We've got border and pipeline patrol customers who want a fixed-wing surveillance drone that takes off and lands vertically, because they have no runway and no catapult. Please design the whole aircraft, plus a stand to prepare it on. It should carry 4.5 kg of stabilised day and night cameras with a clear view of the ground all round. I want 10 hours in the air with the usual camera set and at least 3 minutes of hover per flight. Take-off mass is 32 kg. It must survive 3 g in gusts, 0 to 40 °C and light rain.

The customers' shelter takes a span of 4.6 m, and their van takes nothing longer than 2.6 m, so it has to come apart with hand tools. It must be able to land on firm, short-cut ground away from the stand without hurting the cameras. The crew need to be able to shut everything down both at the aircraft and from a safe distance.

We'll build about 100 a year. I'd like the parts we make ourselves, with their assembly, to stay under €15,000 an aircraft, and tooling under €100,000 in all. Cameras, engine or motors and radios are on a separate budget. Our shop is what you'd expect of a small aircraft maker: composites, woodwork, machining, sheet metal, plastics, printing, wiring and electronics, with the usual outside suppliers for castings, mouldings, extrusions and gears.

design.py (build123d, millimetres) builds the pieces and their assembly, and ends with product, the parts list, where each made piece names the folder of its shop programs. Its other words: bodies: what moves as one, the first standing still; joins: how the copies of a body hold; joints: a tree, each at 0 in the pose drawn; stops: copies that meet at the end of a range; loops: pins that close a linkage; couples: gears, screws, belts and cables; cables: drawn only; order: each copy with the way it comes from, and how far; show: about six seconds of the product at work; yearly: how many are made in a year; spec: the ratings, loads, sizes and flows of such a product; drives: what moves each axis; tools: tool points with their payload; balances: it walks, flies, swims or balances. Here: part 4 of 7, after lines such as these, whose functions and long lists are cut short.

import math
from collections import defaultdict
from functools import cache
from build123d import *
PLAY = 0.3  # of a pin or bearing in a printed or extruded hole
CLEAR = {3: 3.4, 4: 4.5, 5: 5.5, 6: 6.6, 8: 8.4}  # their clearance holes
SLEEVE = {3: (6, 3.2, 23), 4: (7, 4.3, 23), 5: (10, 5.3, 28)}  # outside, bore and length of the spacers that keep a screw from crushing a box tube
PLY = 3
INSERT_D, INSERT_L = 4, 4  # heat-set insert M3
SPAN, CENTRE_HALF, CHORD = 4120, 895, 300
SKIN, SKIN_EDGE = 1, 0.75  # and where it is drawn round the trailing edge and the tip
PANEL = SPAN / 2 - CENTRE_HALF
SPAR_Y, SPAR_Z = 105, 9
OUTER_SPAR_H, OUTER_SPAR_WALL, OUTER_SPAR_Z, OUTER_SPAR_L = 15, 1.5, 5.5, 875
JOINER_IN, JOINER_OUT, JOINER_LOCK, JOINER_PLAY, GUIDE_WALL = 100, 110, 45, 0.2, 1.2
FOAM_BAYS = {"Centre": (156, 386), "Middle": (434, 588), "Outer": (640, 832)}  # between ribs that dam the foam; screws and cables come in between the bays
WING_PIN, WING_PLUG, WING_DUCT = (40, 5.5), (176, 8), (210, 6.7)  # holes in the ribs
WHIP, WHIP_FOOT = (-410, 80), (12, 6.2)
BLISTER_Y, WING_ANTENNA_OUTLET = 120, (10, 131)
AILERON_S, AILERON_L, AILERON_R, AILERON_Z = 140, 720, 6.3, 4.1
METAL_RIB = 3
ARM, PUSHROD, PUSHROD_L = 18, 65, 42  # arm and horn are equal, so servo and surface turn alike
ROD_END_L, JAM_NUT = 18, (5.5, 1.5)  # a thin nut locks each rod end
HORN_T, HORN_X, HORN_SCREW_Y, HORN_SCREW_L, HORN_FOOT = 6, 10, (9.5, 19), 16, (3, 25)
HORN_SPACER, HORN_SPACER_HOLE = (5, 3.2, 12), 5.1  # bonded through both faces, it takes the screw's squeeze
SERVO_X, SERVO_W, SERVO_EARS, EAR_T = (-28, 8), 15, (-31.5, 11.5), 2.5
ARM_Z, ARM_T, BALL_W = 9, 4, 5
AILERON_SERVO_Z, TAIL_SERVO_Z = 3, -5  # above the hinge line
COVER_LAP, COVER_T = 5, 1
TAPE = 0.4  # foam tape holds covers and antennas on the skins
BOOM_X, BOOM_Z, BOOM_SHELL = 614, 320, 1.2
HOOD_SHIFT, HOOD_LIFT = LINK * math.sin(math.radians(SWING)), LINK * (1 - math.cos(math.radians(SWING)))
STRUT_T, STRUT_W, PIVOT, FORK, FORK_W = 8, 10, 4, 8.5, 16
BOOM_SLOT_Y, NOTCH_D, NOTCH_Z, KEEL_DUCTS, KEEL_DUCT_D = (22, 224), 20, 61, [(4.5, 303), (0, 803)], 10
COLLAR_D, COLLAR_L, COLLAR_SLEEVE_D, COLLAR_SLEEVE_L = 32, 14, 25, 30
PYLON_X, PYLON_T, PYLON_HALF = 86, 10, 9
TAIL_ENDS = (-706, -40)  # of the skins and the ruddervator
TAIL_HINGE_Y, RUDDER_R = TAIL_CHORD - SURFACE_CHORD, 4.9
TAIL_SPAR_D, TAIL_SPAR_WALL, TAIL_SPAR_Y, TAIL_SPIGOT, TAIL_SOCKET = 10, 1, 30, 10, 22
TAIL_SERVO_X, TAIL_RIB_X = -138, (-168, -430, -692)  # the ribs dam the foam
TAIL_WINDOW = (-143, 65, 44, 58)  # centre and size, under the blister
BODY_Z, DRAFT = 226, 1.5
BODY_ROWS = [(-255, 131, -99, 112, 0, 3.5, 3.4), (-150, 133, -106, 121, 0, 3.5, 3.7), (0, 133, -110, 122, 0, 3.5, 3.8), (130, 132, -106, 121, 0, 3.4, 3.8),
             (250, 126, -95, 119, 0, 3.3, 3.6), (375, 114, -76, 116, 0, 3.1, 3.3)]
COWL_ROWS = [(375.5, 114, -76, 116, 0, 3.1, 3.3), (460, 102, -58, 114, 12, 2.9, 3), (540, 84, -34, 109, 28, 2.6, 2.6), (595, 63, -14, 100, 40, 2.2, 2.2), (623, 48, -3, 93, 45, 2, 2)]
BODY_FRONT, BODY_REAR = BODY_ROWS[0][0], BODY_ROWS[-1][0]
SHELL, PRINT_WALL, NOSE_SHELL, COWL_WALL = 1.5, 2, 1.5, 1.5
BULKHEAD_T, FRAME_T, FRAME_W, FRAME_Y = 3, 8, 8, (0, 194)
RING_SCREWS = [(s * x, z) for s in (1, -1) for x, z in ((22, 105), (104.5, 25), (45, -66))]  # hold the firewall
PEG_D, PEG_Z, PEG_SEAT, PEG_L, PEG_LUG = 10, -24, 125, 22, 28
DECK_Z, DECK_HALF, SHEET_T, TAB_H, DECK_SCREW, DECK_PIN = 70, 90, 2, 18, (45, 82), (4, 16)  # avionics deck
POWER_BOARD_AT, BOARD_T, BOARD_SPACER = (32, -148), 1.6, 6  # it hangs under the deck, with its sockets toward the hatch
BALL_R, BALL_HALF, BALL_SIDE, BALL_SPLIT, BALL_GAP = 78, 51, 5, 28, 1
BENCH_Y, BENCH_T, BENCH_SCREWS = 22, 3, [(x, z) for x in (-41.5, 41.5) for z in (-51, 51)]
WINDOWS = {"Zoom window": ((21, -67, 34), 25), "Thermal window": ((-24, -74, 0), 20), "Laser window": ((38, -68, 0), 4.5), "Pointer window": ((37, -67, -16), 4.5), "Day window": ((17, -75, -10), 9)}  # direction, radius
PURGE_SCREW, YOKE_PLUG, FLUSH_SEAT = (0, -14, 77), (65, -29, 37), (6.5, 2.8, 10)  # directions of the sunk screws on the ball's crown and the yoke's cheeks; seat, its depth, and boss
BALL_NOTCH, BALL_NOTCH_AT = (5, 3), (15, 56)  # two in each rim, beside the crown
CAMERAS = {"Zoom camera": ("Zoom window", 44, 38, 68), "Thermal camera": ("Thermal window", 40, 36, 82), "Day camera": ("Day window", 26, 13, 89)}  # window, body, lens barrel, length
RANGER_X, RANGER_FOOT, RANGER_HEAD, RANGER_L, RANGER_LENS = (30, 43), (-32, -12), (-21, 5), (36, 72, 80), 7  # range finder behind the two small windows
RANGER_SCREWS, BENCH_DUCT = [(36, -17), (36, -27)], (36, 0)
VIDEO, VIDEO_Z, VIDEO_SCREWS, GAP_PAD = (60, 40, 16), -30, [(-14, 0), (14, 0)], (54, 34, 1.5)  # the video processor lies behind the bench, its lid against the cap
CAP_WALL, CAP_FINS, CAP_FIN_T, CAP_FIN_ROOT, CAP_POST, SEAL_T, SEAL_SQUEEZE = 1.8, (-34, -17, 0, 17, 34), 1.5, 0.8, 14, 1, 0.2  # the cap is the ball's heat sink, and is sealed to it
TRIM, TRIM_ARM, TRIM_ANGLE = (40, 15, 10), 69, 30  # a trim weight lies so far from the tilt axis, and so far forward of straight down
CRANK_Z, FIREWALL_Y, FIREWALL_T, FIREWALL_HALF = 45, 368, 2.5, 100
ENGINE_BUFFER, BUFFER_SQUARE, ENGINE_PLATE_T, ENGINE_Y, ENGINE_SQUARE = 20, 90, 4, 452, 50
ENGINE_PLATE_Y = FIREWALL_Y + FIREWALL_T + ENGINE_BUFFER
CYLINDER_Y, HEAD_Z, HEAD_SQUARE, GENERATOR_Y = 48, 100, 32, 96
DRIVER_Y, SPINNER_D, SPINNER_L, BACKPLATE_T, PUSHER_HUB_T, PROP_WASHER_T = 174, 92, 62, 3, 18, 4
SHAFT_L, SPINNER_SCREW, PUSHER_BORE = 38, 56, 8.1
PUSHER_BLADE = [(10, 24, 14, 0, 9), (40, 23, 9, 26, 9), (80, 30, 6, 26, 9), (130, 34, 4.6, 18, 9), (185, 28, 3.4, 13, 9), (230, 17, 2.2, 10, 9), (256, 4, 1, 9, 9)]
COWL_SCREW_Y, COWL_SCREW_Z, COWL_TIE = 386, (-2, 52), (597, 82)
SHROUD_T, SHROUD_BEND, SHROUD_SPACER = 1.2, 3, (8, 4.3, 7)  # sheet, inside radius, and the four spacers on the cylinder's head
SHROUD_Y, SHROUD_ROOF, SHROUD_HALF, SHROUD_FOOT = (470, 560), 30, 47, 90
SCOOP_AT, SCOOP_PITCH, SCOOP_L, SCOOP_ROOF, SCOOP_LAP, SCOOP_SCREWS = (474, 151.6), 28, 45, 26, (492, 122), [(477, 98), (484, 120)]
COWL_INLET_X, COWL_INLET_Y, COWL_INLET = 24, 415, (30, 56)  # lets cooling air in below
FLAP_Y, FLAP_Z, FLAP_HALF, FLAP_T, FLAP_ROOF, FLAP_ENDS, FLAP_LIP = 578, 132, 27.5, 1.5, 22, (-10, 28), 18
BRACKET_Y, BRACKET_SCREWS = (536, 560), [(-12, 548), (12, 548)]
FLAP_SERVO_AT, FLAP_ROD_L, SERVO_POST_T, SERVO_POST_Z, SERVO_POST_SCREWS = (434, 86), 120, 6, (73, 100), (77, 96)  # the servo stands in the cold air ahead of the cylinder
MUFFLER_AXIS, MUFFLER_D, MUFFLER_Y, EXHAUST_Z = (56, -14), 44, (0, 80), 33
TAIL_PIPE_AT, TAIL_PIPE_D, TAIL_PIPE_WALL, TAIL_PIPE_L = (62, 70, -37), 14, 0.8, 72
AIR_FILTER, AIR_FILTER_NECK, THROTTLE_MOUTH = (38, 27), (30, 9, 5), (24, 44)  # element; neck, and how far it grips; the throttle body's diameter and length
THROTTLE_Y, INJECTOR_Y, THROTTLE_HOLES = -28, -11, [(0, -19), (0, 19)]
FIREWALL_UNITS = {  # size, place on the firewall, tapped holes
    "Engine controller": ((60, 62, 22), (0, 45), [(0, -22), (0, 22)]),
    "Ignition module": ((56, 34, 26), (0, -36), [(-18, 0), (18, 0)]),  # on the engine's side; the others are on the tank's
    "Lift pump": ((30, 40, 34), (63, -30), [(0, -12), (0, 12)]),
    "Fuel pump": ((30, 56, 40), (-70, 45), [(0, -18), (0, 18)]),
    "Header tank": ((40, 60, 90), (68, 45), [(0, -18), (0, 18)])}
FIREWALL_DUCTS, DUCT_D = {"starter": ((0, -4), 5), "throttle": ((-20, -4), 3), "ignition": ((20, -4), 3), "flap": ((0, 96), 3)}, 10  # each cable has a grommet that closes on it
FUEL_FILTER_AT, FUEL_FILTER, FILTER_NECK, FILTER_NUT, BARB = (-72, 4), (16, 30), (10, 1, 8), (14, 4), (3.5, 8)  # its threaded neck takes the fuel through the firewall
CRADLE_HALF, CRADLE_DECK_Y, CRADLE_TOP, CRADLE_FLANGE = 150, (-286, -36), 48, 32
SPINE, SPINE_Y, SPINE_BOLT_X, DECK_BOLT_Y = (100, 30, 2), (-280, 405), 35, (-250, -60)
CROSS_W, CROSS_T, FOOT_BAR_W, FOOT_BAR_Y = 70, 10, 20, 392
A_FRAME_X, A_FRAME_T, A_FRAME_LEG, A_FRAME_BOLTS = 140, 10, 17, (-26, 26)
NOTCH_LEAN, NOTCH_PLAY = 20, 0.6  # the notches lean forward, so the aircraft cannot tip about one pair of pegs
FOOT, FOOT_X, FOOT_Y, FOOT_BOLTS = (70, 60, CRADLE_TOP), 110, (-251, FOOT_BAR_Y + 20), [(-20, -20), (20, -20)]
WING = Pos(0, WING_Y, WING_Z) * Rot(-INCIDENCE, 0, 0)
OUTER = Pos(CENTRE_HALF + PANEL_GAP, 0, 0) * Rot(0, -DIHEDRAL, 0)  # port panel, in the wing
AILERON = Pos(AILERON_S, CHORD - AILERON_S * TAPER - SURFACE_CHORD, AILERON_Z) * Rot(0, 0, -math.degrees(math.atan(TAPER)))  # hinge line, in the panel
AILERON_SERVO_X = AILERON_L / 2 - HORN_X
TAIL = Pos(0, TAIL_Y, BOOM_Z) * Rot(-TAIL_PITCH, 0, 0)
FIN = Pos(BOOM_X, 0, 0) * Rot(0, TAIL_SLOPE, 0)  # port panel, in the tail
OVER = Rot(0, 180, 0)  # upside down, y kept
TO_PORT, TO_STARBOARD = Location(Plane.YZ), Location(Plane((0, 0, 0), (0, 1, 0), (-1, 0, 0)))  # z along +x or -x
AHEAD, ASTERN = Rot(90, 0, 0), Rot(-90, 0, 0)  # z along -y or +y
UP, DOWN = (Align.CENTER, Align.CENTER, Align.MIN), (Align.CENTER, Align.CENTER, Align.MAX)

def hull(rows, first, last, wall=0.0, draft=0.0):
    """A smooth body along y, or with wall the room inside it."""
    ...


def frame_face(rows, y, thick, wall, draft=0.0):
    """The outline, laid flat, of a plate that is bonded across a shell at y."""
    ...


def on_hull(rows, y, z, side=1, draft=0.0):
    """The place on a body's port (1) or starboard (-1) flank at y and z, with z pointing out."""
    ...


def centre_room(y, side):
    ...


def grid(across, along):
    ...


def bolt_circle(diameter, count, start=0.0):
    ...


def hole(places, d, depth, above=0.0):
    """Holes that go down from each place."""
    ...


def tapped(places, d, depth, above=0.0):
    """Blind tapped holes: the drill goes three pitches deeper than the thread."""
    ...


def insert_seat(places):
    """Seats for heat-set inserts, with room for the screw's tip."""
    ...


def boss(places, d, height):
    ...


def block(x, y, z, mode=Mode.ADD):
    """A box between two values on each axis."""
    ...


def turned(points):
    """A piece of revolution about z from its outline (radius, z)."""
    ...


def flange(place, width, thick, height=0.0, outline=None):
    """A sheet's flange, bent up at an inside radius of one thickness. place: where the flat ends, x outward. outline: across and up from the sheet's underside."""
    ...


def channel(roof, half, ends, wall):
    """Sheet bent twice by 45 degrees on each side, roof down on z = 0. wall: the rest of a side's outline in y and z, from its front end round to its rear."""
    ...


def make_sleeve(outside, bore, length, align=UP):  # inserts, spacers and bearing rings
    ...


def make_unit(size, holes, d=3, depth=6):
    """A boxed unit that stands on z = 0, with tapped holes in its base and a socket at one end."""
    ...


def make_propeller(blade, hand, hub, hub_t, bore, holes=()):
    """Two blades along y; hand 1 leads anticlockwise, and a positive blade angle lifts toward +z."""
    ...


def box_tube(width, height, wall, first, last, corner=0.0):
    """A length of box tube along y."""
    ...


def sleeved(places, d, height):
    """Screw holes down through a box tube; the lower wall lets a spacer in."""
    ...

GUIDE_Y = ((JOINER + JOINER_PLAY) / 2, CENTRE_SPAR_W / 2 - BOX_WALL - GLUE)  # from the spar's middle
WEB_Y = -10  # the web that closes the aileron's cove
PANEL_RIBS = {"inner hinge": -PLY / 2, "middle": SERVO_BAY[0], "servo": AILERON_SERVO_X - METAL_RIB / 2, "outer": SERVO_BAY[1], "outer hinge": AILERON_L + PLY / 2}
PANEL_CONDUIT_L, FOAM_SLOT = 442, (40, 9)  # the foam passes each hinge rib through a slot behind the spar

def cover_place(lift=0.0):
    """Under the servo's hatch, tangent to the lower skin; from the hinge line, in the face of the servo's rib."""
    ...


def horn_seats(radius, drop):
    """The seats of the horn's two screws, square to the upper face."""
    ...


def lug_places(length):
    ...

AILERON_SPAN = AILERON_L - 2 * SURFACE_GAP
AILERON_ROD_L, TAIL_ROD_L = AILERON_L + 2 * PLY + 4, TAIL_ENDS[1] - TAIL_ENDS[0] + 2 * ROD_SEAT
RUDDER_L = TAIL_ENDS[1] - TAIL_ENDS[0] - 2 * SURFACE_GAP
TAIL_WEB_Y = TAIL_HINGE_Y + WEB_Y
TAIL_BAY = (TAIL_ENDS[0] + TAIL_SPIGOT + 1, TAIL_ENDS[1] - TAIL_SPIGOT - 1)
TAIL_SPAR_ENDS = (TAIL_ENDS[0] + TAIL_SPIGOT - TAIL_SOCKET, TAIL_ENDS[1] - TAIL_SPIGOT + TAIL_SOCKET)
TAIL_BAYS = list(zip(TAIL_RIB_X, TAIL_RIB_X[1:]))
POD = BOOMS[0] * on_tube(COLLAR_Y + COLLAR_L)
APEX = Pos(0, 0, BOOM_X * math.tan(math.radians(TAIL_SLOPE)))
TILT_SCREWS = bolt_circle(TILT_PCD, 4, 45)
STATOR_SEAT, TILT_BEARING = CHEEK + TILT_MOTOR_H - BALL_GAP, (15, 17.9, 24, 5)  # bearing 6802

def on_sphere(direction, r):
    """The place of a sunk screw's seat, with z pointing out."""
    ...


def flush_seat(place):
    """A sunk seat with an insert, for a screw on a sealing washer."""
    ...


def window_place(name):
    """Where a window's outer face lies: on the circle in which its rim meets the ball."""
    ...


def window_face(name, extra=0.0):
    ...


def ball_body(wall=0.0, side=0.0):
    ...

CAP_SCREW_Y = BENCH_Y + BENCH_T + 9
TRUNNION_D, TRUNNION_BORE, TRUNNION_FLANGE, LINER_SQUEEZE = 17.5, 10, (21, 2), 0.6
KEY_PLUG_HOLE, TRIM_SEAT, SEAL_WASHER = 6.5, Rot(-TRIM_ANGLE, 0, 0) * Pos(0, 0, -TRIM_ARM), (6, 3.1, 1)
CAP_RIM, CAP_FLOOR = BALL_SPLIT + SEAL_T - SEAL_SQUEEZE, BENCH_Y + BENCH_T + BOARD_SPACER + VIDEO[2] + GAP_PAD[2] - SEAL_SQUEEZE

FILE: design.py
def make_trunnion():
    """Bonded in the ball's side; the tilt bearing is pressed on it, and the cameras' cable runs through it."""
    with BuildPart() as trunnion:
        bore, r, seat, end = TRUNNION_BORE / 2, TRUNNION_D / 2, (TILT_BEARING[0] + 0.01) / 2, BALL_GAP + TILT_BEARING[3]
        rim, back = TRUNNION_FLANGE[0] / 2, -BALL_SIDE - TRUNNION_FLANGE[1]
        turned([(bore, back), (rim, back), (rim, -BALL_SIDE), (r, -BALL_SIDE), (r, BALL_GAP), (seat, BALL_GAP), (seat, end - 0.4), (seat - 0.4, end), (bore, end)])
    return trunnion.part


def make_ball():
    with BuildPart() as ball:
        add(ball_body())
        add(ball_body(PRINT_WALL, BALL_SIDE), mode=Mode.SUBTRACT)
        for x, z in BENCH_SCREWS:
            block((x - math.copysign(4.5, x), math.copysign(BALL_HALF, x)), (BENCH_Y - 9, BENCH_Y), (z - 4.5, z + 4.5))
        for name in WINDOWS:
            extrude(window_place(name) * Pos(0, 0, -3.6) * window_face(name, 2), 6)
        with Locations(TRIM_SEAT):
            Box(*TRIM, align=DOWN)
        purge = on_sphere(PURGE_SCREW, BALL_R)
        boss([purge * Pos(0, 0, -INSERT_L - 1)], FLUSH_SEAT[2], INSERT_L + FLUSH_SEAT[1])
        add(ball_body(), mode=Mode.INTERSECT)
        flush_seat(purge)  # the sealed ball is filled with dry nitrogen here
        hole([Pos(s * BALL_HALF, y * BALL_NOTCH_AT[0], BALL_NOTCH_AT[1]) * way for s, way in ((1, TO_PORT), (-1, TO_STARBOARD)) for y in (1, -1)], *BALL_NOTCH)
        split(bisect_by=Plane.ZX.offset(BALL_SPLIT), keep=Keep.BOTTOM)
        for name in WINDOWS:
            extrude(window_place(name) * Pos(0, 0, -2) * window_face(name, 0.1), 10, mode=Mode.SUBTRACT)
            extrude(window_place(name) * Pos(0, 0, -6) * window_face(name, -1.2), 10, mode=Mode.SUBTRACT)
        side = Pos(BALL_HALF, 0, 0) * TO_PORT
        hole([side], TRUNNION_D + 0.2, BALL_SIDE, 1)
        hole([side * Pos(y, z, 0) for y, z in TILT_SCREWS], KEY_PLUG_HOLE, BALL_SIDE)  # a key passes here, and a plug shuts each
        hole([Pos(-BALL_HALF, y, z) * TO_STARBOARD for y, z in TILT_SCREWS], CLEAR[3], BALL_SIDE)
        insert_seat([Pos(x, BENCH_Y, z) * ASTERN for x, z in BENCH_SCREWS])
    return ball.part


CAP_SEATS = [Pos(x, CAP_SCREW_Y, z) * ASTERN for x, z in BENCH_SCREWS]
CAP_POSTS = [(x - math.copysign(3, x), z - math.copysign(3, z)) for x, z in BENCH_SCREWS]


@cache
def cap_casting(stock=0.0):
    """Its posts draw the cameras' heat from the bench, its floor the processor's, and its fins give it to the air."""
    whole, outside = (-BALL_R, BALL_R), CAP_FLOOR + CAP_WALL
    with BuildPart() as hollow:
        add(ball_body(CAP_WALL, CAP_WALL))
        split(bisect_by=Plane.ZX.offset(CAP_FLOOR), keep=Keep.BOTTOM)
        for x, z in CAP_POSTS:
            block((x - math.copysign(CAP_POST / 2, x), 2 * x), whole, (z - math.copysign(CAP_POST / 2, z), 2 * z), Mode.SUBTRACT)
    with BuildPart() as cap:
        with BuildSketch() as comb:
            with Locations((0, CAP_RIM)):
                Rectangle(2 * BALL_R, outside - CAP_RIM, align=(Align.CENTER, Align.MIN))
            with Locations(*[(x, CAP_RIM) for x in CAP_FINS]):
                Rectangle(CAP_FIN_T, BALL_R, align=(Align.CENTER, Align.MIN))
            fillet(comb.vertices().group_by(Axis.Y)[1].filter_by_position(Axis.X, -BALL_HALF, BALL_HALF), CAP_FIN_ROOT)
        extrude(amount=BALL_R, both=True)
        add(ball_body(), mode=Mode.INTERSECT)
        add(hollow.part, mode=Mode.SUBTRACT)
        with BuildSketch(Plane.XZ.offset(-CAP_RIM)):
            with Locations(*CAP_POSTS):
                RectangleRounded(CAP_POST, CAP_POST, 4)
        extrude(amount=CAP_RIM - BENCH_Y - BENCH_T + stock)
        hole(CAP_SEATS, SEAL_WASHER[0] + 0.5, 0, 20)
    return cap.part


def make_ball_cap():
    with BuildPart() as cap:
        add(cap_casting())
        hole(CAP_SEATS, CLEAR[3], 10)
    return cap.part


def make_ball_seal():
    """It is stuck on the ball's rim."""
    with BuildPart() as seal:
        with BuildSketch():
            for wall, side, mode in ((0, 0, Mode.ADD), (PRINT_WALL, BALL_SIDE, Mode.SUBTRACT)):
                add(Circle(math.sqrt((BALL_R - wall) ** 2 - BALL_SPLIT ** 2), mode=Mode.PRIVATE) & Rectangle(2 * (BALL_HALF - side), 2 * BALL_R, mode=Mode.PRIVATE), mode=mode)
        extrude(amount=SEAL_T)
    return seal.part


def sight(window):
    """The x and z of the line that runs straight ahead through the middle of a window's opening."""
    x, _, z = (window_place(window) * Pos(0, 0, -1.8)).position
    return round(x, 1), round(z, 1)


def camera_axis(name):
    return sight(CAMERAS[name][0])


def camera_screws(name):
    return bolt_circle(CAMERAS[name][1] - 10, 2, 90)


def make_bench():
    with BuildPart() as bench:
        with BuildSketch():
            RectangleRounded(2 * (BALL_HALF - BALL_SIDE) - 0.6, 111, 6)
            with Locations((0, -44)):
                SlotOverall(62, 14, mode=Mode.SUBTRACT)
            with Locations((-24, 38)):
                Circle(12, mode=Mode.SUBTRACT)
        extrude(amount=-BENCH_T)
        hole([(x, z, 0) for x, z in BENCH_SCREWS + RANGER_SCREWS], CLEAR[3], BENCH_T)
        hole([(x, VIDEO_Z + z, 0) for x, z in VIDEO_SCREWS], 3, BENCH_T)
        hole([(*BENCH_DUCT, 0)], KEEL_DUCT_D, BENCH_T)
        for name in CAMERAS:
            x, z = camera_axis(name)
            hole([(x + u, z + v, 0) for u, v in camera_screws(name)], CLEAR[3], BENCH_T)
            hole([(x, z, 0)], 8, BENCH_T)
    return bench.part


def make_camera(name):
    _, d, lens, length = CAMERAS[name]
    r = lens / 2
    with BuildPart() as camera:
        turned([(0, 0), (d / 2, 0), (d / 2, 0.55 * length), (r, 0.6 * length), (r, length), (r - 2, length), (r - 2, length - 2), (0, length - 1)])
        hole([Pos(x, y, 0) * OVER for x, y in camera_screws(name)], 3, 6)
    return camera.part


def make_range_finder():
    """As it stands on the bench: it sends through one small window and receives through the other."""
    foot, head, length = RANGER_L
    with BuildPart() as ranger:
        block(RANGER_X, RANGER_FOOT, (0, foot + 10))
        block(RANGER_X, RANGER_HEAD, (foot, head))
        boss([(*sight(window), head) for window in ("Laser window", "Pointer window")], RANGER_LENS, length - head)
        hole([Pos(x, y, 0) * OVER for x, y in RANGER_SCREWS], 3, 6)
    return ranger.part


def make_video_processor():
    with BuildPart() as unit:
        add(make_unit(VIDEO, []))
        hole([(x, y, VIDEO[2]) for x, y in VIDEO_SCREWS], CLEAR[3], VIDEO[2])
        hole([(x, y, VIDEO[2]) for x, y in VIDEO_SCREWS], 6.2, 2)
    return unit.part


def make_trim_weight():
    """It brings the ball's centre of mass onto the tilt axis."""
    with BuildPart() as weight:
        Box(*TRIM, align=UP)
    return weight.part


@cache
def make_key_plug():
    with BuildPart() as plug:
        Cylinder(KEY_PLUG_HOLE / 2 + 0.15, BALL_SIDE, align=DOWN)
    return plug.part


def make_gap_pad():
    with BuildPart() as pad:
        Box(*GAP_PAD, align=UP)
    return pad.part


# ---------------------------------------------------------------- Engine

FIREWALL = Pos(0, FIREWALL_Y, 0) * ASTERN  # x as the product's, y down, z aft
ENGINE_BUFFERS, ENGINE_SCREWS = grid(BUFFER_SQUARE, BUFFER_SQUARE), grid(ENGINE_SQUARE, ENGINE_SQUARE)
SPACER_D, SPACER_WALL, SPACER_L = 10, 2, ENGINE_Y - ENGINE_PLATE_Y - ENGINE_PLATE_T
COWL_TAB, TAB_NOTCH_X = 14, FIREWALL_HALF - 3 * FIREWALL_T
HEAD_SCREWS = grid(HEAD_SQUARE, HEAD_SQUARE)
FLAP_ROD_X = -FLAP_HALF - BOARD_SPACER - BALL_W / 2
FLAP_SERVO = Pos(FLAP_ROD_X + ARM_Z + ARM_T + BALL_W / 2, *FLAP_SERVO_AT) * TO_STARBOARD
SERVO_POST_X = FLAP_SERVO.position.X + SERVO_POST_T / 2


def make_firewall():
    t, edge = FIREWALL_T, FIREWALL_HALF - 2 * FIREWALL_T
    tabs = [Pos(s * edge, -z, 0) * Rot(0, 0, 90 - 90 * s) for s in (1, -1) for z in COWL_SCREW_Z]
    with BuildPart() as firewall:
        with BuildSketch():
            add(Rot(0, 0, 180) * frame_face(BODY_ROWS, BODY_REAR, 0, SHELL + PLAY, DRAFT))  # it passes the shells' mouth
            with Locations(*tabs):
                with Locations((-t, 0)):
                    Rectangle(40, COWL_TAB + 2 * t, align=(Align.MIN, Align.CENTER), mode=Mode.SUBTRACT)
                Rectangle(t, COWL_TAB, align=(Align.MAX, Align.CENTER))
        extrude(amount=t, dir=(0, 0, 1))
        for tab in tabs:
            flange(tab, COWL_TAB, t, COWL_SCREW_Y - FIREWALL_Y + 6)
            hole([tab * Pos(2 * t, 0, COWL_SCREW_Y - FIREWALL_Y) * TO_PORT], 3, t)
        hole([(x, y - CRANK_Z, t) for x, y in ENGINE_BUFFERS], CLEAR[6], t)
        hole([(x + u, -z - v, t) for _, (x, z), holes in FIREWALL_UNITS.values() for u, v in holes], CLEAR[3], t)
        hole([(x, -z, t) for (x, z), _ in FIREWALL_DUCTS.values()], DUCT_D, t)
        hole([(FUEL_FILTER_AT[0], -FUEL_FILTER_AT[1], t)], FILTER_NECK[0] + 0.3, t)
        hole([(x, -z, t) for x, z in RING_SCREWS], CLEAR[4], t)
    return firewall.part


@cache
def make_grommet(d, t, bore=None):
    r, inner = d / 2, bore / 2 if bore else d / 2 - 2
    with BuildPart() as grommet:
        turned([(inner, -1.5), (r + 0.5, -1.5), (r + 1.2, 0), (r, 0), (r, t), (r + 2, t), (r + 2, t + 1.5), (inner, t + 1.5)])
    return grommet.part


def make_fuel_filter():
    """Its body lies ahead of the firewall, and its neck passes it along z."""
    (d, length), (neck, _, reach), (barb, stub) = FUEL_FILTER, FILTER_NECK, BARB
    with BuildPart() as body:
        turned([(1, -length - stub), (barb / 2, -length - stub), (barb / 2, -length), (d / 2 - 1, -length), (d / 2, 1 - length), (d / 2, 0), (neck / 2, 0), (neck / 2, reach), (barb / 2, reach),
                (barb / 2, reach + stub), (1, reach + stub)])
    return body.part


def make_air_filter():
    """From the throttle body's mouth, which its rubber neck grips."""
    (d, length), (neck, reach, grip), bore = AIR_FILTER, AIR_FILTER_NECK, THROTTLE_MOUTH[0] / 2 - 0.2
    first, last = reach - grip, reach - grip + length
    with BuildPart() as element:
        turned([(bore, -grip), (neck / 2, -grip), (neck / 2, first), (d / 2, first), (d / 2, last - 3), (d / 2 - 3, last), (0, last), (0, last - 8), (bore - 2, last - 8), (bore - 2, 0), (bore, 0)])
    return element.part


def make_engine_plate():
    with BuildPart() as plate:
        with BuildSketch():
            RectangleRounded(ENGINE_SQUARE + 14, ENGINE_SQUARE + 14, 7)
            for turn in (45, 135):
                SlotCenterToCenter(BUFFER_SQUARE * math.sqrt(2), ENGINE_BUFFER, turn)
            with Locations((SERVO_POST_X, sum(SERVO_POST_SCREWS) / 2 - CRANK_Z)):
                SlotCenterToCenter(SERVO_POST_SCREWS[1] - SERVO_POST_SCREWS[0], 12, 90)
            Circle(22, mode=Mode.SUBTRACT)
        extrude(amount=ENGINE_PLATE_T)
        hole([(SERVO_POST_X, z - CRANK_Z, ENGINE_PLATE_T) for z in SERVO_POST_SCREWS], CLEAR[3], ENGINE_PLATE_T)
        for places, d in ((ENGINE_BUFFERS, 6), (ENGINE_SCREWS, 5)):
            hole([(x, y, ENGINE_PLATE_T) for x, y in places], CLEAR[d], ENGINE_PLATE_T)
    return plate.part


@cache
def make_engine_spacer():
    return make_sleeve(SPACER_D, SPACER_D - 2 * SPACER_WALL, SPACER_L)


CASE_HALF, EXHAUST_SCREWS, PLUG_L = 31, (CYLINDER_Y - 18, CYLINDER_Y + 18), 26


def make_engine():
    """Crankcase, cylinder, plug and the starter-generator's stator; the crank lies along y."""
    with BuildPart() as engine:
        block((-CASE_HALF, CASE_HALF), (0, 80), (-CASE_HALF, CASE_HALF + 8))
        fillet(engine.edges().filter_by(Axis.Y).group_by(Axis.Z)[0], 6)
        boss([ASTERN], 38, GENERATOR_Y - 4)
        boss([Pos(0, GENERATOR_Y + 2, 0) * ASTERN], 52, 20)
        boss([ASTERN], 24, GENERATOR_Y + 26)
        boss([(0, CYLINDER_Y, 0)], 42, HEAD_Z)
        for z in range(45, HEAD_Z, 7):
            boss([(0, CYLINDER_Y, z)], 2 * CASE_HALF, 2 if z < HEAD_Z - 7 else HEAD_Z - z)
        boss([(0, CYLINDER_Y, HEAD_Z)], 10, PLUG_L)
        hole([Pos(0, GENERATOR_Y + 26, 0) * ASTERN], 14.06, 70)
        hole([Pos(x, 0, z) * AHEAD for x, z in ENGINE_SCREWS], 5, 12)
        hole([Pos(x, 0, z) * AHEAD for x, z in THROTTLE_HOLES], 4, 8)
        hole([AHEAD], 14, 20)
        hole([Pos(CASE_HALF, y, EXHAUST_Z) * TO_PORT for y in EXHAUST_SCREWS], 5, 8)
        hole([(x, CYLINDER_Y + y, HEAD_Z) for x, y in HEAD_SCREWS], 4, 6.5)
    return engine.part


def make_crankshaft():
    """With the generator's rotor and the propeller driver, along z."""
    with BuildPart() as shaft:
        y = GENERATOR_Y
        turned([(0, y - 44), (7, y - 44), (7, y + 26), (27, y + 26), (27, y), (31, y), (31, y + 30), (15, y + 36), (15, DRIVER_Y - 6), (18, DRIVER_Y - 6), (18, DRIVER_Y),
                (4, DRIVER_Y), (4, DRIVER_Y + SHAFT_L), (0, DRIVER_Y + SHAFT_L)])
        hole([(0, 0, DRIVER_Y + SHAFT_L)], 4, 10)
    return shaft.part


def make_muffler():
    """Can, neck, flange and tail pipe are one weldment."""
    x, z = MUFFLER_AXIS
    with BuildPart() as muffler:
        add(muffler_can())
        block((CASE_HALF, CASE_HALF + 5), (EXHAUST_SCREWS[0] - 6, EXHAUST_SCREWS[1] + 6), (EXHAUST_Z - 6, EXHAUST_Z + 6))
        block((CASE_HALF + 4, x + 4), (CYLINDER_Y - 11, CYLINDER_Y + 11), (z, EXHAUST_Z + 6))
        boss([TAIL_PIPE_AT], 18, 12)
        boss([Pos(TAIL_PIPE_AT) * OVER], TAIL_PIPE_D, TAIL_PIPE_L)
        hole([Pos(TAIL_PIPE_AT) * OVER], TAIL_PIPE_D - 2 * TAIL_PIPE_WALL, 10, TAIL_PIPE_L)
        hole([Pos(CASE_HALF + 5, y, EXHAUST_Z) * TO_PORT for y in EXHAUST_SCREWS], CLEAR[5], 5)
    return muffler.part


def muffler_can(extra=0.0):
    with BuildPart() as can:
        boss([Pos(MUFFLER_AXIS[0], MUFFLER_Y[0] - extra, MUFFLER_AXIS[1]) * ASTERN], MUFFLER_D + 2 * extra, MUFFLER_Y[1] - MUFFLER_Y[0] + 2 * extra)
        fillet(can.edges().filter_by(GeomType.CIRCLE), 5 + extra)
    return can.part


def make_muffler_sleeve():
    """It wraps the can with both its ends, and keeps the heat from the cowl."""
    x, z = MUFFLER_AXIS
    with BuildPart() as sleeve:
        add(muffler_can(2))
        block((CASE_HALF + 9, x + 6), (CYLINDER_Y - 13, CYLINDER_Y + 13), (z + 14, EXHAUST_Z + 8))
        add(muffler_can(), mode=Mode.SUBTRACT)
        block((CASE_HALF, x + 4), (CYLINDER_Y - 11, CYLINDER_Y + 11), (z - 1, EXHAUST_Z + 6), Mode.SUBTRACT)
        hole([Pos(TAIL_PIPE_AT)], 18.6, 4, 12)
    return sleeve.part


def make_throttle_body():
    """With its injector and servo on the side away from the muffler."""
    with BuildPart() as body:
        block((-13, 13), (-4, 0), (-24, 24))
        boss([AHEAD], *THROTTLE_MOUTH)
        block((-34, -10), (THROTTLE_Y - 10, THROTTLE_Y + 10), (-10, 10))
        boss([Pos(0, INJECTOR_Y, 0) * TO_STARBOARD], 9, 24)
        hole([Pos(0, -THROTTLE_MOUTH[1], 0) * AHEAD], 14, THROTTLE_MOUTH[1])
        hole([Pos(12.5, THROTTLE_Y, 0) * TO_PORT], 4.06, 36)
        hole([Pos(x, -4, z) * AHEAD for x, z in THROTTLE_HOLES], CLEAR[4], 4)
    return body.part


def make_butterfly():
    with BuildPart() as butterfly:
        Cylinder(6.6, 1, rotation=(85, 0, 0))
        boss([Pos(-23.5, 0, 0) * TO_PORT], 4, 35)
    return butterfly.part


def make_plug_cap():
    with BuildPart() as cap:
        turned([(4.85, 0), (8, 0), (8, 22), (9, 24), (9, 38), (7, 41), (0, 41), (0, 16), (4.85, 16)])
        boss([Pos(0, 0, 32) * AHEAD], 11, 18)
    return cap.part


SHROUD_Z = CRANK_Z + HEAD_Z + SHROUD_SPACER[2] + SHROUD_T
SHROUD = Pos(0, 0, SHROUD_Z) * OVER  # the sheet pieces of the cooling duct lie roof down
SCOOP = Pos(0, *SCOOP_AT) * Rot(SCOOP_PITCH, 0, 0) * OVER
BRACKET = SHROUD * Pos(0, 0, SHROUD_T)
SHROUD_SEATS = [Pos(x, ENGINE_Y + CYLINDER_Y + y, CRANK_Z + HEAD_Z) for x, y in HEAD_SCREWS]
SCOOP_HALF, HT_LEAD_IN = SHROUD_HALF - SHROUD_T, (-4, -15)


def seen_from(place, points):
    """Points (y, z) of the fuselage in a piece's own frame."""
    return [tuple((place.inverse() * Pos(0, y, z)).position)[1:] for y, z in points]


def make_shroud():
    """It leads the cooling air over the cylinder."""
    with BuildPart() as shroud:
        channel(SHROUD_ROOF, SHROUD_HALF, SHROUD_Y, [(y, SHROUD_Z - SHROUD_FOOT) for y in SHROUD_Y])
        hole([(seat.position.X, seat.position.Y, SHROUD_T) for seat in SHROUD_SEATS], CLEAR[4], SHROUD_T)
        hole([(0, ENGINE_Y + CYLINDER_Y, SHROUD_T)], 20, SHROUD_T)
        hole([(x, y, SHROUD_T) for x, y in BRACKET_SCREWS], CLEAR[3], SHROUD_T)
        hole([Pos(SHROUD_HALF, y, z) * TO_PORT for y, z in seen_from(SHROUD, SCOOP_SCREWS)], CLEAR[3], 2 * SHROUD_HALF)
    return shroud.part


def make_scoop():
    """The duct's sloping intake; its sides lie inside the shroud's."""
    front = (SCOOP * Pos(0, -SCOOP_L, SCOOP_HALF - SCOOP_ROOF + SHROUD_BEND)).position.Y
    with BuildPart() as scoop:
        channel(SCOOP_ROOF, SCOOP_HALF, (-SCOOP_L, 0), seen_from(SCOOP, [(front, SHROUD_FOOT), (SCOOP_LAP[0], SHROUD_FOOT), SCOOP_LAP]))
        hole([(*HT_LEAD_IN, SHROUD_T)], KEEL_DUCT_D, SHROUD_T)
        hole([Pos(SCOOP_HALF, y, z) * TO_PORT for y, z in seen_from(SCOOP, SCOOP_SCREWS)], CLEAR[3], 2 * SCOOP_HALF)
    return scoop.part


def make_flap_bracket():
    """Screwed under the shroud's roof; its two ears carry the flap's pin."""
    t, half, mid, length = SHEET_T, FLAP_HALF - FLAP_T - PLAY, sum(BRACKET_Y) / 2, BRACKET_Y[1] - BRACKET_Y[0]
    (y, z), = seen_from(BRACKET, [(FLAP_Y, FLAP_Z)])
    with BuildSketch() as ear:
        Polygon((-length / 2, 2 * t), (length / 2, 2 * t), (length / 2, 2 * t + 4), (y - mid + 6, z - 6), (y - mid + 6, z + 6), (y - mid - 6, z + 6), (-length / 2, z - 6), align=None)
        fillet(ear.vertices().group_by(Axis.X)[-1], 5)
    with BuildPart() as bracket:
        block((0, half - 2 * t), BRACKET_Y, (0, t))
        flange(Pos(half - 2 * t, mid, 0), length, t, outline=ear.face())
        mirror(about=Plane.YZ)
        hole([(x, y, t) for x, y in BRACKET_SCREWS], CLEAR[3], t)
        hole([Pos(half, y, z) * TO_PORT], PIVOT + 0.1, 2 * half)
    return bracket.part


def make_flap():
    """From its roof, over the hinge; it lowers over the shroud's outlet."""
    t, (first, last), low = FLAP_T, FLAP_ENDS, FLAP_ROOF + ARM + 5
    flat, end = FLAP_HALF - 2 * t, last - 2 * t - 2
    mid = (first + end) / 2
    with BuildSketch() as cheek:
        Polygon((first - mid, 2 * t), (last - mid, 2 * t), (last - mid, low - 6), (8 - mid, low), (first - mid, low), align=None)
        fillet(cheek.vertices().filter_by_position(Axis.Y, FLAP_ROOF, low), 4)
    with BuildPart() as flap:
        block((0, flat), (first, end), (0, t))
        flange(Pos(flat, mid, 0), end - first, t, outline=cheek.face())
        mirror(about=Plane.YZ)
        block((t - flat, flat - t), (end, last - 2 * t), (0, t))
        flange(Pos(0, last - 2 * t, 0) * Rot(0, 0, 90), 2 * (flat - t), t, FLAP_LIP)
        hole([Pos(FLAP_HALF, 0, FLAP_ROOF) * TO_PORT], PIVOT + 0.1, 2 * FLAP_HALF)
        hole([Pos(FLAP_HALF, 0, FLAP_ROOF + ARM) * TO_PORT], CLEAR[3], t)
    return flap.part


def make_servo_post():
    """It stands on the engine plate, in y and z, and holds the flap's servo."""
    (y, z), (low, high), first = FLAP_SERVO_AT, SERVO_POST_Z, ENGINE_PLATE_Y + ENGINE_PLATE_T
    with BuildPart() as post:
        with BuildSketch():
            with Locations((first, low)):
                Rectangle(y + SERVO_EARS[1] + 4.5 - first, high - low, align=Align.MIN)
            with Locations((y + sum(SERVO_X) / 2, z - SERVO_W / 2 - 0.2)):
                Rectangle(SERVO_X[1] - SERVO_X[0] + 0.4, 2 * SERVO_W, align=(Align.CENTER, Align.MIN), mode=Mode.SUBTRACT)
        extrude(amount=SERVO_POST_T / 2, both=True)
        hole([(y + x, z, SERVO_POST_T / 2) for x in SERVO_EARS], 3, SERVO_POST_T)
        tapped([Pos(first, z, 0) * TO_STARBOARD for z in SERVO_POST_SCREWS], 3, 7)
    return post.part


COWL_SEATS = [Pos(on_hull(COWL_ROWS, COWL_SCREW_Y, z, 1, DRAFT).position) * TO_PORT * Pos(0, 0, -1.5) for z in COWL_SCREW_Z]
TIE_SEAT, COWL_GAP = Pos(35, *COWL_TIE) * TO_PORT, 4  # the engine shakes in this gap


def make_cowl(hand):
    first, last = COWL_ROWS[0][0], COWL_ROWS[-1][0]
    with BuildPart() as hollow:
        add(hull(COWL_ROWS, first - 3, last + 3, COWL_WALL, DRAFT))
        for seat in COWL_SEATS:
            hole([seat], 11, seat.position.X - FIREWALL_HALF, 6)
        hole([TIE_SEAT], 17, 3, 30)
        hole([TIE_SEAT], 9, 36)
    with BuildPart() as cowl:
        add(hull(COWL_ROWS, first, last, 0, DRAFT))
        add(hollow.part, mode=Mode.SUBTRACT)
        split(bisect_by=Plane.YZ, keep=Keep.TOP)
        front, rear = (SCOOP * Pos(0, -SCOOP_L, 0)).position.Y - COWL_GAP, SHROUD_Y[1] + COWL_GAP
        with BuildSketch(Plane.XY.offset(80)):  # the cooling duct stands in this opening
            with Locations((0, (front + rear) / 2)):
                RectangleRounded(2 * (SHROUD_HALF + COWL_GAP), rear - front, COWL_GAP + 1)
        extrude(amount=50, mode=Mode.SUBTRACT)
        with BuildSketch():
            with Locations((COWL_INLET_X, COWL_INLET_Y)):
                RectangleRounded(*COWL_INLET, 8)
        extrude(amount=-90, mode=Mode.SUBTRACT)
        hole(COWL_SEATS, 6.5, 0, 5)
        hole(COWL_SEATS, CLEAR[3], 14)
        if hand > 0:
            hole([TIE_SEAT], 13, 0, 30)
            hole([TIE_SEAT], CLEAR[3], 36)
            with BuildSketch(Plane.XY.offset(CRANK_Z + TAIL_PIPE_AT[2])):  # the cowl slides on round the tail pipe, and warm air leaves here
                with Locations((0, ENGINE_Y + TAIL_PIPE_AT[1])):
                    SlotCenterToCenter(2 * TAIL_PIPE_AT[0], TAIL_PIPE_D + 4 * COWL_GAP)
            extrude(amount=-70, mode=Mode.SUBTRACT)
        else:
            insert_seat([Pos(0, *COWL_TIE) * TO_STARBOARD])
            mirror(about=Plane.YZ, mode=Mode.REPLACE)
    return cowl.part


def make_pusher():
    """Turning anticlockwise, seen from behind, it pushes toward the engine and tightens its nut."""
    return make_propeller([(r, chord, thick, -angle, z) for r, chord, thick, angle, z in PUSHER_BLADE], 1, (34, 40), PUSHER_HUB_T, PUSHER_BORE)


def make_backplate():
    with BuildPart() as plate:
        with BuildSketch():
            Circle(SPINNER_D / 2)
            with Locations(*bolt_circle(60, 6)):
                Circle(9, mode=Mode.SUBTRACT)
        extrude(amount=BACKPLATE_T)
        Hole(PUSHER_BORE / 2)
    return plate.part


def make_prop_washer():
    return make_sleeve(30, CLEAR[8], PROP_WASHER_T)


def make_spinner():
    with BuildPart() as spinner:
        for wall, mode in ((0, Mode.ADD), (PRINT_WALL, Mode.SUBTRACT)):
            r, length = SPINNER_D / 2 - wall, SPINNER_L - wall
            with BuildSketch(Plane.XZ):
                with BuildLine():
                    Bezier((r, 0), (r - 1, 0.5 * length), (0.4 * r, length), (0, length))
                    Polyline((0, length), (0, 0), (r, 0))
                make_face()
            revolve(mode=mode)
        boss([(0, 0, SHAFT_L - BACKPLATE_T)], 12, SPINNER_L - SHAFT_L + BACKPLATE_T - 2)
        with BuildSketch(Plane.XZ):
            RectangleRounded(33, 2 * PUSHER_HUB_T + 2, 5)
        extrude(amount=SPINNER_D, both=True, mode=Mode.SUBTRACT)
        hole([(0, 0, SPINNER_SCREW)], 8, 0, 8)
        hole([(0, 0, SPINNER_SCREW)], CLEAR[4], 25)
    return spinner.part


# ---------------------------------------------------------------- Cradle

FOOT_PLACES = [Pos(s * FOOT_X, y, 0) for y in FOOT_Y for s in (1, -1)]
FOOT_BOLT_PLACES = [[tuple((foot * Pos(x, y, 0)).position)[:2] for foot in feet for x, y in FOOT_BOLTS] for feet in (FOOT_PLACES[:2], FOOT_PLACES[2:])]

SPINE_BOLTS = [(s * SPINE_BOLT_X, y) for y in (*DECK_BOLT_Y, *FRAME_Y, FOOT_BAR_Y) for s in (1, -1)]
PEG_HEIGHT = BODY_Z + PEG_Z - CRADLE_TOP


def make_cradle_deck():
    """Upside down."""
    t, (first, last) = SHEET_T, CRADLE_DECK_Y
    edge, front = CRADLE_HALF - 2 * t, first + 2 * t
    with BuildPart() as deck:
        with BuildSketch():
            side = [(edge - 3, front), (edge - 3, front + 3), (edge, front + 3), (edge, last)]
            Polygon(*side, *[(-x, y) for x, y in side[::-1]], align=None)
        extrude(amount=t, dir=(0, 0, 1))
        for s in (1, -1):
            flange(Pos(s * edge, (front + 3 + last) / 2, 0) * Rot(0, 0, 90 - 90 * s), last - front - 3, t, CRADLE_FLANGE)
        flange(Pos(0, front, 0) * Rot(0, 0, -90), 2 * edge - 6, t, CRADLE_FLANGE)
        hole([(x, y, t) for x, y in SPINE_BOLTS[:4] + FOOT_BOLT_PLACES[0]], CLEAR[5], t)
    return deck.part


def make_spine():
    with BuildPart() as spine:
        box_tube(*SPINE, *SPINE_Y)
        sleeved(SPINE_BOLTS, 5, SPINE[1])
    return spine.part


@cache
def make_cross_plate():
    half = A_FRAME_X - A_FRAME_T / 2
    with BuildPart() as plate:
        with BuildSketch():
            Rectangle(2 * half, CROSS_W)
            with Locations((-90, 0), (90, 0)):
                RectangleRounded(76, 36, 10, mode=Mode.SUBTRACT)
            RectangleRounded(44, 36, 10, mode=Mode.SUBTRACT)
        extrude(amount=CROSS_T)
        hole([(s * SPINE_BOLT_X, 0, CROSS_T) for s in (1, -1)], CLEAR[5], CROSS_T)
        tapped([Pos(s * half, y, CROSS_T / 2) * way for s, way in ((1, TO_PORT), (-1, TO_STARBOARD)) for y in A_FRAME_BOLTS], 5, 12)
    return plate.part


def make_foot_bar():
    with BuildPart() as bar:
        with BuildSketch():
            RectangleRounded(2 * FOOT_X + FOOT[0], FOOT_BAR_W, 3)
        extrude(amount=CROSS_T)
        hole([(x, 0, CROSS_T) for x, _ in SPINE_BOLTS[-2:] + FOOT_BOLT_PLACES[1]], CLEAR[5], CROSS_T)
    return bar.part


@cache
def make_a_frame():
    """A peg lies in its notch."""
    foot, top = CROSS_W / 2, 15
    with BuildPart() as frame:
        with BuildSketch() as side:
            Polygon((-foot, 0), (foot, 0), (foot, CROSS_T), (top, PEG_HEIGHT + 10), (-top, PEG_HEIGHT + 10), (-foot, CROSS_T), align=None)
            fillet(side.vertices().group_by(Axis.Y)[-1], 3)
            Polygon((A_FRAME_LEG - foot, 20), (foot - A_FRAME_LEG, 20), (2, PEG_HEIGHT - 22), (-2, PEG_HEIGHT - 22), align=None, mode=Mode.SUBTRACT)
            with Locations(Pos(0, PEG_HEIGHT + NOTCH_PLAY / 2) * Rot(0, 0, NOTCH_LEAN) * Pos(0, 10)):
                SlotCenterToCenter(20, PEG_D + NOTCH_PLAY, 90, mode=Mode.SUBTRACT)
        extrude(amount=A_FRAME_T / 2, both=True)
        hole([(y, CROSS_T / 2, A_FRAME_T / 2) for y in A_FRAME_BOLTS], CLEAR[5], A_FRAME_T)
    return frame.part


@cache
def make_foot():
    with BuildPart() as foot:
        Box(*FOOT, align=UP)
        tapped([(x, y, FOOT[2]) for x, y in FOOT_BOLTS], 5, 16)
    return foot.part


# ---------------------------------------------------------------- Putting it together

PLACES, BODIES, JOINS, ORDER, JOINTS, LOOPS, DRIVES = defaultdict(list), defaultdict(list, cradle=[]), [], [], [], [], []
X, Y, Z = Vector(1, 0, 0), Vector(0, 1, 0), Vector(0, 0, 1)
SIDES = {1: "port", -1: "starboard"}


def numbers(v):
    return [round(c, 4) + 0 for c in v]


class Bench:
    """A sub-assembly. Places and ways are given in its frame; hand -1 builds the mirror image."""

    def __init__(self, name, frame=Location(), body="airframe", hand=1):
        self.name, self.frame, self.body, self.hand, self.steps = name, frame, body, hand, []

    def sub(self, name, frame=Location(), body=None):
        return Bench(f"{self.name} {name}", self.frame * frame, body or self.body, self.hand)

    def point(self, *p):
        p = (self.frame * Pos(*p)).position
        return numbers((self.hand * p.X, p.Y, p.Z))

    def way(self, v):
        return numbers(Vector(self.point(v)) - Vector(self.point(0, 0, 0)))

    def copy(self, piece, at, body=None, even="x"):
        """Names a new copy. even: the piece's own axis that a mirror image turns round."""
        at = self.frame * at
        if self.hand < 0:
            p, x, z = (Vector(-v.X, v.Y, v.Z) for v in (at.position, at.x_axis.direction, at.z_axis.direction))
            at = Location(Plane(p, -x if even == "x" else x, -z if even == "z" else z))
        PLACES[piece].append(at)
        BODIES[body or self.body].append(name := f"{piece}-{len(PLACES[piece])}")
        return name

    def step(self, copies, *moves):
        """The copies come in along the moves, which run from their place outward."""
        way = {"path": [self.way(m) for m in moves]} if moves[1:] else {"from": numbers(Vector(self.way(moves[0])).normalized()), "travel": round(moves[0].length)}
        self.steps.append({"put": copies, **(way if self.steps else {})})
        return copies

    def put(self, piece, at, *moves, body=None, even="x", **joins):
        """One copy, which comes along its own z unless moves say otherwise, and what it is joined to."""
        name = self.copy(piece, at, body, even)
        self.step([name], *(moves or [at.z_axis.direction * 200]))
        JOINS.extend([name, other, how] for how, others in joins.items() for other in ([others] if isinstance(others, str) else others))
        return name

    def screws(self, piece, places, travel=200, body=None):
        """Fasteners that go in side by side, along their own z."""
        return self.step([self.copy(piece, at, body) for at in places], places[0].z_axis.direction * travel)

    def sleeved(self, piece, d, places):
        """Fasteners under a box tube, each on a spacer that stands against the upper wall at its place."""
        seats = [at * OVER * Pos(0, 0, SLEEVE[d][2]) for at in places]
        self.screws(f"Tube spacer M{d}", [at * OVER for at in places])
        return self.screws(piece, seats)

    def inserts(self, places, host, body=None):
        JOINS.extend([name, host, "press"] for name in self.screws("Insert M3", places, 120, body))

    def plug(self, seat, host):
        """A screw on a sealing washer, which shuts a hole in a printed shell."""
        self.inserts([seat], host)
        self.put("Sealing washer", seat)
        self.put("Screw M3x5", seat * Pos(0, 0, SEAL_WASHER[2]))

    def taped(self, piece, tape, at, shell):
        """A piece that stands on foam tape."""
        self.put(piece, at * Pos(0, 0, TAPE), glue=self.put(tape, at, glue=shell))

    def unit(self, fixed, moving, at, body, move, even="x"):
        """A bought unit that moves: its two pieces go in together. moving: the piece and its place on the fixed one."""
        return self.step([self.copy(fixed, at, None, even), self.copy(moving[0], at * moving[1], body, even)], move)

    def strap(self, piece, at, *held):
        name = self.copy(piece, at)
        self.steps.append({"put": [name], "in_place": "tied"})
        JOINS.extend([name, other, "tie"] for other in held)

    def pour(self, piece, at, *hosts, even="x"):
        """Foam that rises in a closed shell and bonds to it."""
        name = self.copy(piece, at, even=even)
        self.steps.append({"put": [name], "in_place": "poured"})
        JOINS.extend([name, other, "glue"] for other in hosts)

    def control(self, name, fixed, moving, at, shell, **joint):
        """A switch or plug that a hand works from outside; it keeps its setting by itself."""
        pair = self.unit(fixed, (moving, HERE), at, name, at.z_axis.direction * 60)
        JOINS.append([pair[0], shell, "glue"])
        JOINTS.append({"name": name, "on": "airframe", "moves": name, "at": self.point(*at.position), "axis": self.way(at.z_axis.direction), "holds_by": pair, **joint})

    def take(self, bench, *moves):
        ORDER.append({"group": bench.name, "steps": bench.steps})
        self.step([f"@{bench.name}"], *moves)

    def hinge(self, name, on, at, axis, drive=None, **more):
        """A hinge that moves the body of the same name. drive: the motor's pieces, rated and peak torque, speed, and whether it has a brake."""
        JOINTS.append({"name": name, "type": "hinge", "on": on, "moves": name, "at": self.point(*at), "axis": [self.hand * c + 0 for c in self.way(axis)], **more})
        if drive:
            DRIVES.append({"joint": name, **dict(zip(("by", "rated", "peak", "speed", "brake"), drive))})

    def loop(self, first, second, at, axis):
        LOOPS.append({"between": [first, second], "at": self.point(*at), "axis": self.way(axis)})


def on(place, points, z=0.0, turn=Location()):
    """Places at points of a face."""
    return [place * Pos(x, y, z) * turn for x, y in points]


HERE = Location()
SERVO_RATING, PAN_RATING, TILT_RATING = (0.4, 1.2, 300), (0.4, 1, 100), (0.15, 0.4, 100)
LIFT_RATING = (2.8, 4.4, 39000)  # 89 N a rotor in hover, 142 N at 6500 rpm
ROLL_RATING = (10.2, 17, 70, True)  # 1.8 and 3 N m through 6 : 1, less 5 %
HOOD_OPEN = [Pos(0, inward * HOOD_SHIFT, HOOD_LIFT) for inward in (1, -1)]


def servo_on_rib(bench, name, rib, rib_at, servo_z):
    """The servo, screwed to its rib. The bench's origin is on the hinge line, in the rib's face."""
    at = Pos(0, -PUSHROD, servo_z) * TO_PORT
    rib = bench.put(rib, rib_at, even="z")
    servo = bench.unit("Servo", ("Servo arm", Rot(0, 0, -90)), at, f"{name} servo", -Z * 60, "y")
    bench.screws("Screw M3x6", on(at, [(x, 0) for x in SERVO_EARS], EAR_T))
    bench.hinge(f"{name} servo", "airframe", (0, -PUSHROD, servo_z), X, (servo, *SERVO_RATING), range=[-25, 25] if "rudder" in name else [-20, 20])
    return rib


def pushrod(bench, name, at, length, piece, rod_l, servo):
    """A rod with two ball links, from the servo's arm at the origin of at, along its y."""
    rod = bench.sub("pushrod", at, f"{name} rod")
    rod.put(piece, Pos(0, (length + rod_l) / 2, 0) * ASTERN)
    for y, turn, body in ((0, 0, servo), (length, 180, name)):
        rod.put("Thin nut M3", Pos(0, y, 0) * Rot(0, 0, turn) * Pos(0, ROD_END_L, 0) * ASTERN * Rot(0, 0, 90), Y * (40 if y else -40))
        rod.unit("Rod end", ("Rod end ball", HERE), Pos(0, y, 0) * TO_PORT * Rot(0, 0, turn), body, Y * (40 if y else -40), "z")
    rod.hinge(f"{name} rod", servo, (0, 0, 0), X)
    rod.loop(f"{name} rod", name, (0, length, 0), X)
    return rod


def linkage(bench, hinge, name, surface, horn, section, servo_z):
    """The horn, bonded and screwed to its control surface, and the rod to it from the servo's arm."""
    root = hinge * Pos(HORN_X, 0, 0) * TO_PORT
    bench.put(horn, root, hinge.y_axis.direction * 3 - Z * 8, -Z * 120, body=name, even="z", glue=surface)
    seats = [root * seat for seat in horn_seats(*section)]
    JOINS.extend([spacer, surface, "glue"] for spacer in bench.screws("Horn spacer", [at * Pos(0, 0, -HORN_SPACER[2]) for at in seats], body=name))
    bench.screws(f"Screw M3x{HORN_SCREW_L}", seats, body=name)
    bench.hinge(name, "airframe", root.position, hinge.x_axis.direction)
    x, along = ARM_Z + ARM_T + BALL_W / 2, hinge.x_axis.direction
    start = hinge * Pos(x, -PUSHROD, servo_z - ARM) * Rot(-math.degrees(math.atan2(servo_z, PUSHROD)), 0, 0)
    bench.take(pushrod(bench, name, start, math.hypot(PUSHROD, servo_z), "Pushrod", PUSHROD_L, f"{name} servo"), along * 4, -hinge.z_axis.direction * 120)
    for y, z, body in ((-PUSHROD, servo_z - ARM, f"{name} servo"), (0, -ARM, name)):
        bench.put("Screw M3x10", hinge * Pos(x + BALL_W / 2, y, z) * TO_PORT, along * 10, -hinge.z_axis.direction * 120, body=body)


def build_centre_wing():
    wing = Bench("centre wing", WING)
    spar = wing.put("Centre spar", Pos(0, SPAR_Y, SPAR_Z) * Rot(0, 0, -90))

    def slide_on(piece, x, y=0.0, z=0.0, **joins):
        return wing.put(piece, Pos(x, y, z) * TO_PORT, X * math.copysign(CENTRE_HALF + 250 - abs(x), x), **joins)

    for s, side in grid(2, 2):
        wing.put("Joiner guide", Pos(s * (CENTRE_HALF - JOINER_IN / 2), SPAR_Y + side * sum(GUIDE_Y) / 2, SPAR_Z) * Rot(0, 0, -90), X * s * (JOINER_IN + 20), glue=spar)
    row = [(x, "Wing rib") for bay in FOAM_BAYS.values() for x in bay] + [(PYLON_X, "Pylon rib"), (BOOM_X, "Boom rib")]
    ribs = {x: slide_on(piece, x, glue=spar) for x, piece in [(0, "Wing rib")] + [(s * x, piece) for x, piece in sorted(row) for s in (1, -1)]}
    bays = [(name, s * sum(bay) / 2, [ribs[s * x] for x in bay]) for name, bay in FOAM_BAYS.items() for s in (1, -1)]
    for name, x, dams in bays:
        slide_on(f"{name} conduit", x, *WING_DUCT, glue=dams)
    for s, way in ((1, TO_PORT), (-1, TO_STARBOARD)):
        ribs[s * CENTRE_HALF] = slide_on("End rib", s * (CENTRE_HALF - PLY / 2), glue=spar)
        wing.put("Wing socket", Pos(s * CENTRE_HALF, *WING_PLUG) * way, glue=ribs[s * CENTRE_HALF])
    lower = wing.put("Centre lower skin", OVER, -(WING.inverse().z_axis.direction) * 80, glue=list(ribs.values()))
    upper = wing.put("Centre upper skin", HERE, glue=[*ribs.values(), lower])
    for name, x, _ in bays:
        wing.pour(f"{name} core", Pos(x, 0, 0) * TO_PORT, spar, lower, upper)
    for piece, tape, (x, y), side, skin in (("Whip antenna", "Whip tape", WHIP, -1, lower), ("Satellite antenna", "Antenna tape", (0, BLISTER_Y), 1, upper)):
        slope = side * math.degrees(math.atan(centre_room(y + 0.5, side) - centre_room(y - 0.5, side)))
        wing.taped(piece, tape, Pos(x, y, side * (centre_room(y, side) + SKIN)) * Rot(slope, 0, 0) * (HERE if side > 0 else OVER), skin)
    return wing


def build_panel(hand):
    side = SIDES[hand]
    panel, name, hinge = Bench(f"{side} panel", WING * OUTER, hand=hand), f"{side} aileron", AILERON * Pos(AILERON_SERVO_X, 0, 0)
    joint, along = OUTER.inverse() * Pos(CENTRE_HALF, 0, 0), AILERON.x_axis.direction
    spar = panel.put("Outer spar", Pos(0, SPAR_Y, OUTER_SPAR_Z) * Rot(0, 0, -90))
    ribs = [panel.put("Root rib", Pos(PLY / 2, 0, 0) * TO_PORT, -X * 30, even="z", glue=spar)]
    panel.put("Wing joiner", joint * Pos(0, SPAR_Y, SPAR_Z) * AHEAD, -X * 140, even="z", glue=spar)
    panel.put("Wing pin", joint * Pos(8, *WING_PIN) * TO_STARBOARD, glue=ribs[0])
    drive = panel.sub("servo rib", hinge)
    for kind, x in PANEL_RIBS.items():
        if kind == "servo":
            panel.put("Panel conduit", Pos(PLY + PANEL_CONDUIT_L / 2, *WING_PLUG) * TO_PORT, X * PANEL, even="z", glue=ribs)
            ribs.append(servo_on_rib(drive, name, "Aileron servo rib", Pos(-METAL_RIB / 2, 0, 0) * TO_PORT, AILERON_SERVO_Z))
            panel.take(drive, X * 450)
            JOINS.append([ribs[-1], spar, "glue"])
        else:
            ribs.append(panel.put(f"{kind.capitalize()} rib", AILERON * Pos(x, 0, 0) * TO_PORT, X * (AILERON_L + 60 - x), even="z", glue=spar))
    web = panel.put("Cove web", AILERON * Pos(0, WEB_Y, 0) * AHEAD, Z * 40, even="z", glue=ribs[2:5])
    middle = hinge * Pos(HORN_X, 0, 0) * TO_PORT
    for z in lug_places(AILERON_SPAN):
        panel.put("Hinge lug", middle * Pos(0, 0, z), Y * 60, even="z", glue=web)
    aileron = panel.put("Aileron", middle, AILERON.y_axis.direction * 100, body=name, even="z")
    panel.put("Aileron rod", middle * Pos(0, 0, -AILERON_ROD_L / 2), along * (AILERON_ROD_L + 200), glue=[ribs[1], ribs[5]])
    lower = panel.put(f"{side.capitalize()} lower skin", OVER, -Z * 80, glue=ribs + [web])
    upper = panel.put(f"{side.capitalize()} upper skin", HERE, glue=ribs + [web, lower])
    for core in ("core", "tip core"):
        panel.pour(f"{side.capitalize()} {core}", HERE, spar, lower, upper)
    panel.put("Wing plug", joint * Pos(0, *WING_PLUG) * TO_PORT, -X * 140, glue=ribs[0])
    tape = panel.put("Cover tape", hinge * cover_place((COVER_T + TAPE) / 2), -Z * 60, even="z", glue=lower)
    panel.put("Servo cover", hinge * cover_place(), -Z * 60, even="z", glue=tape)
    linkage(panel, hinge, name, aileron, "Aileron horn", (AILERON_R, AILERON_Z), AILERON_SERVO_Z)
    return panel


def build_tail():
    tail = Bench("tail", TAIL)
    apex = tail.put("Tail apex", APEX)
    for hand, side in SIDES.items():
        fin, name, hinge = Bench(f"{side} fin", TAIL * FIN, hand=hand), f"{side} ruddervator", Pos(TAIL_SERVO_X, TAIL_HINGE_Y, 0)
        fin.steps = tail.steps
        spar = fin.put("Tail spar", Pos(TAIL_SPAR_ENDS[0], TAIL_SPAR_Y, 0) * TO_PORT, X * 900, glue=apex)
        ribs = [fin.put("Tail rib", Pos(x, 0, 0) * TO_PORT, X * (60 - x), even="z", glue=spar) for x in TAIL_RIB_X[::-1]]
        drive = fin.sub("servo rib", hinge)
        ribs.append(servo_on_rib(drive, name, "Tail servo rib", Pos(-METAL_RIB / 2, -TAIL_HINGE_Y, 0) * TO_PORT, TAIL_SERVO_Z))
        fin.take(drive, X * 220)
        JOINS.append([ribs[-1], spar, "glue"])
        web = fin.put("Tail web", Pos(sum(TAIL_BAY) / 2, TAIL_WEB_Y, 0) * AHEAD, Y * 100, even="z", glue=ribs)
        line = Pos(sum(TAIL_ENDS) / 2, TAIL_HINGE_Y, 0) * TO_PORT
        for z in lug_places(RUDDER_L):
            fin.put("Hinge lug", line * Pos(0, 0, z), Y * 100, even="z", glue=web)
        rudder = fin.put(f"{side.capitalize()} ruddervator", line, Y * 100, body=name, even="z")
        rod = fin.put("Tail rod", line * Pos(0, 0, -TAIL_ROD_L / 2), X * (TAIL_ROD_L + 200), glue=apex)
        foot = fin.sub("root", (TAIL * FIN).inverse() * POD)
        root = foot.put(f"{side.capitalize()} tail root", HERE)
        foot.put("Tail collar", Pos(0, -COLLAR_L, 0) * ASTERN, -Y * 60, glue=root)
        fin.take(foot, X * 100)
        JOINS.extend([root, other, "glue"] for other in (spar, rod))
        middle = Pos(sum(TAIL_ENDS) / 2, 0, 0)
        lower = fin.put(f"{side.capitalize()} tail skin", middle * OVER, -Z * 35, -Y * 200, glue=ribs + [web, apex, root])
        upper = fin.put("Tail upper skin", middle, glue=ribs + [web, apex, root, lower])
        for bay in TAIL_BAYS:
            fin.pour("Tail core", Pos(sum(bay) / 2, 0, 0) * TO_PORT, spar, lower, upper, even="z")
        fin.put(f"{side.capitalize()} servo blister", Pos(TAIL_WINDOW[0], 0, 0) * OVER, -Z * 40, -Y * 200, glue=lower)  # held by tape, so that it peels off
        linkage(fin, hinge, name, rudder, "Tail horn", (RUDDER_R, 0), TAIL_SERVO_Z)
    return tail
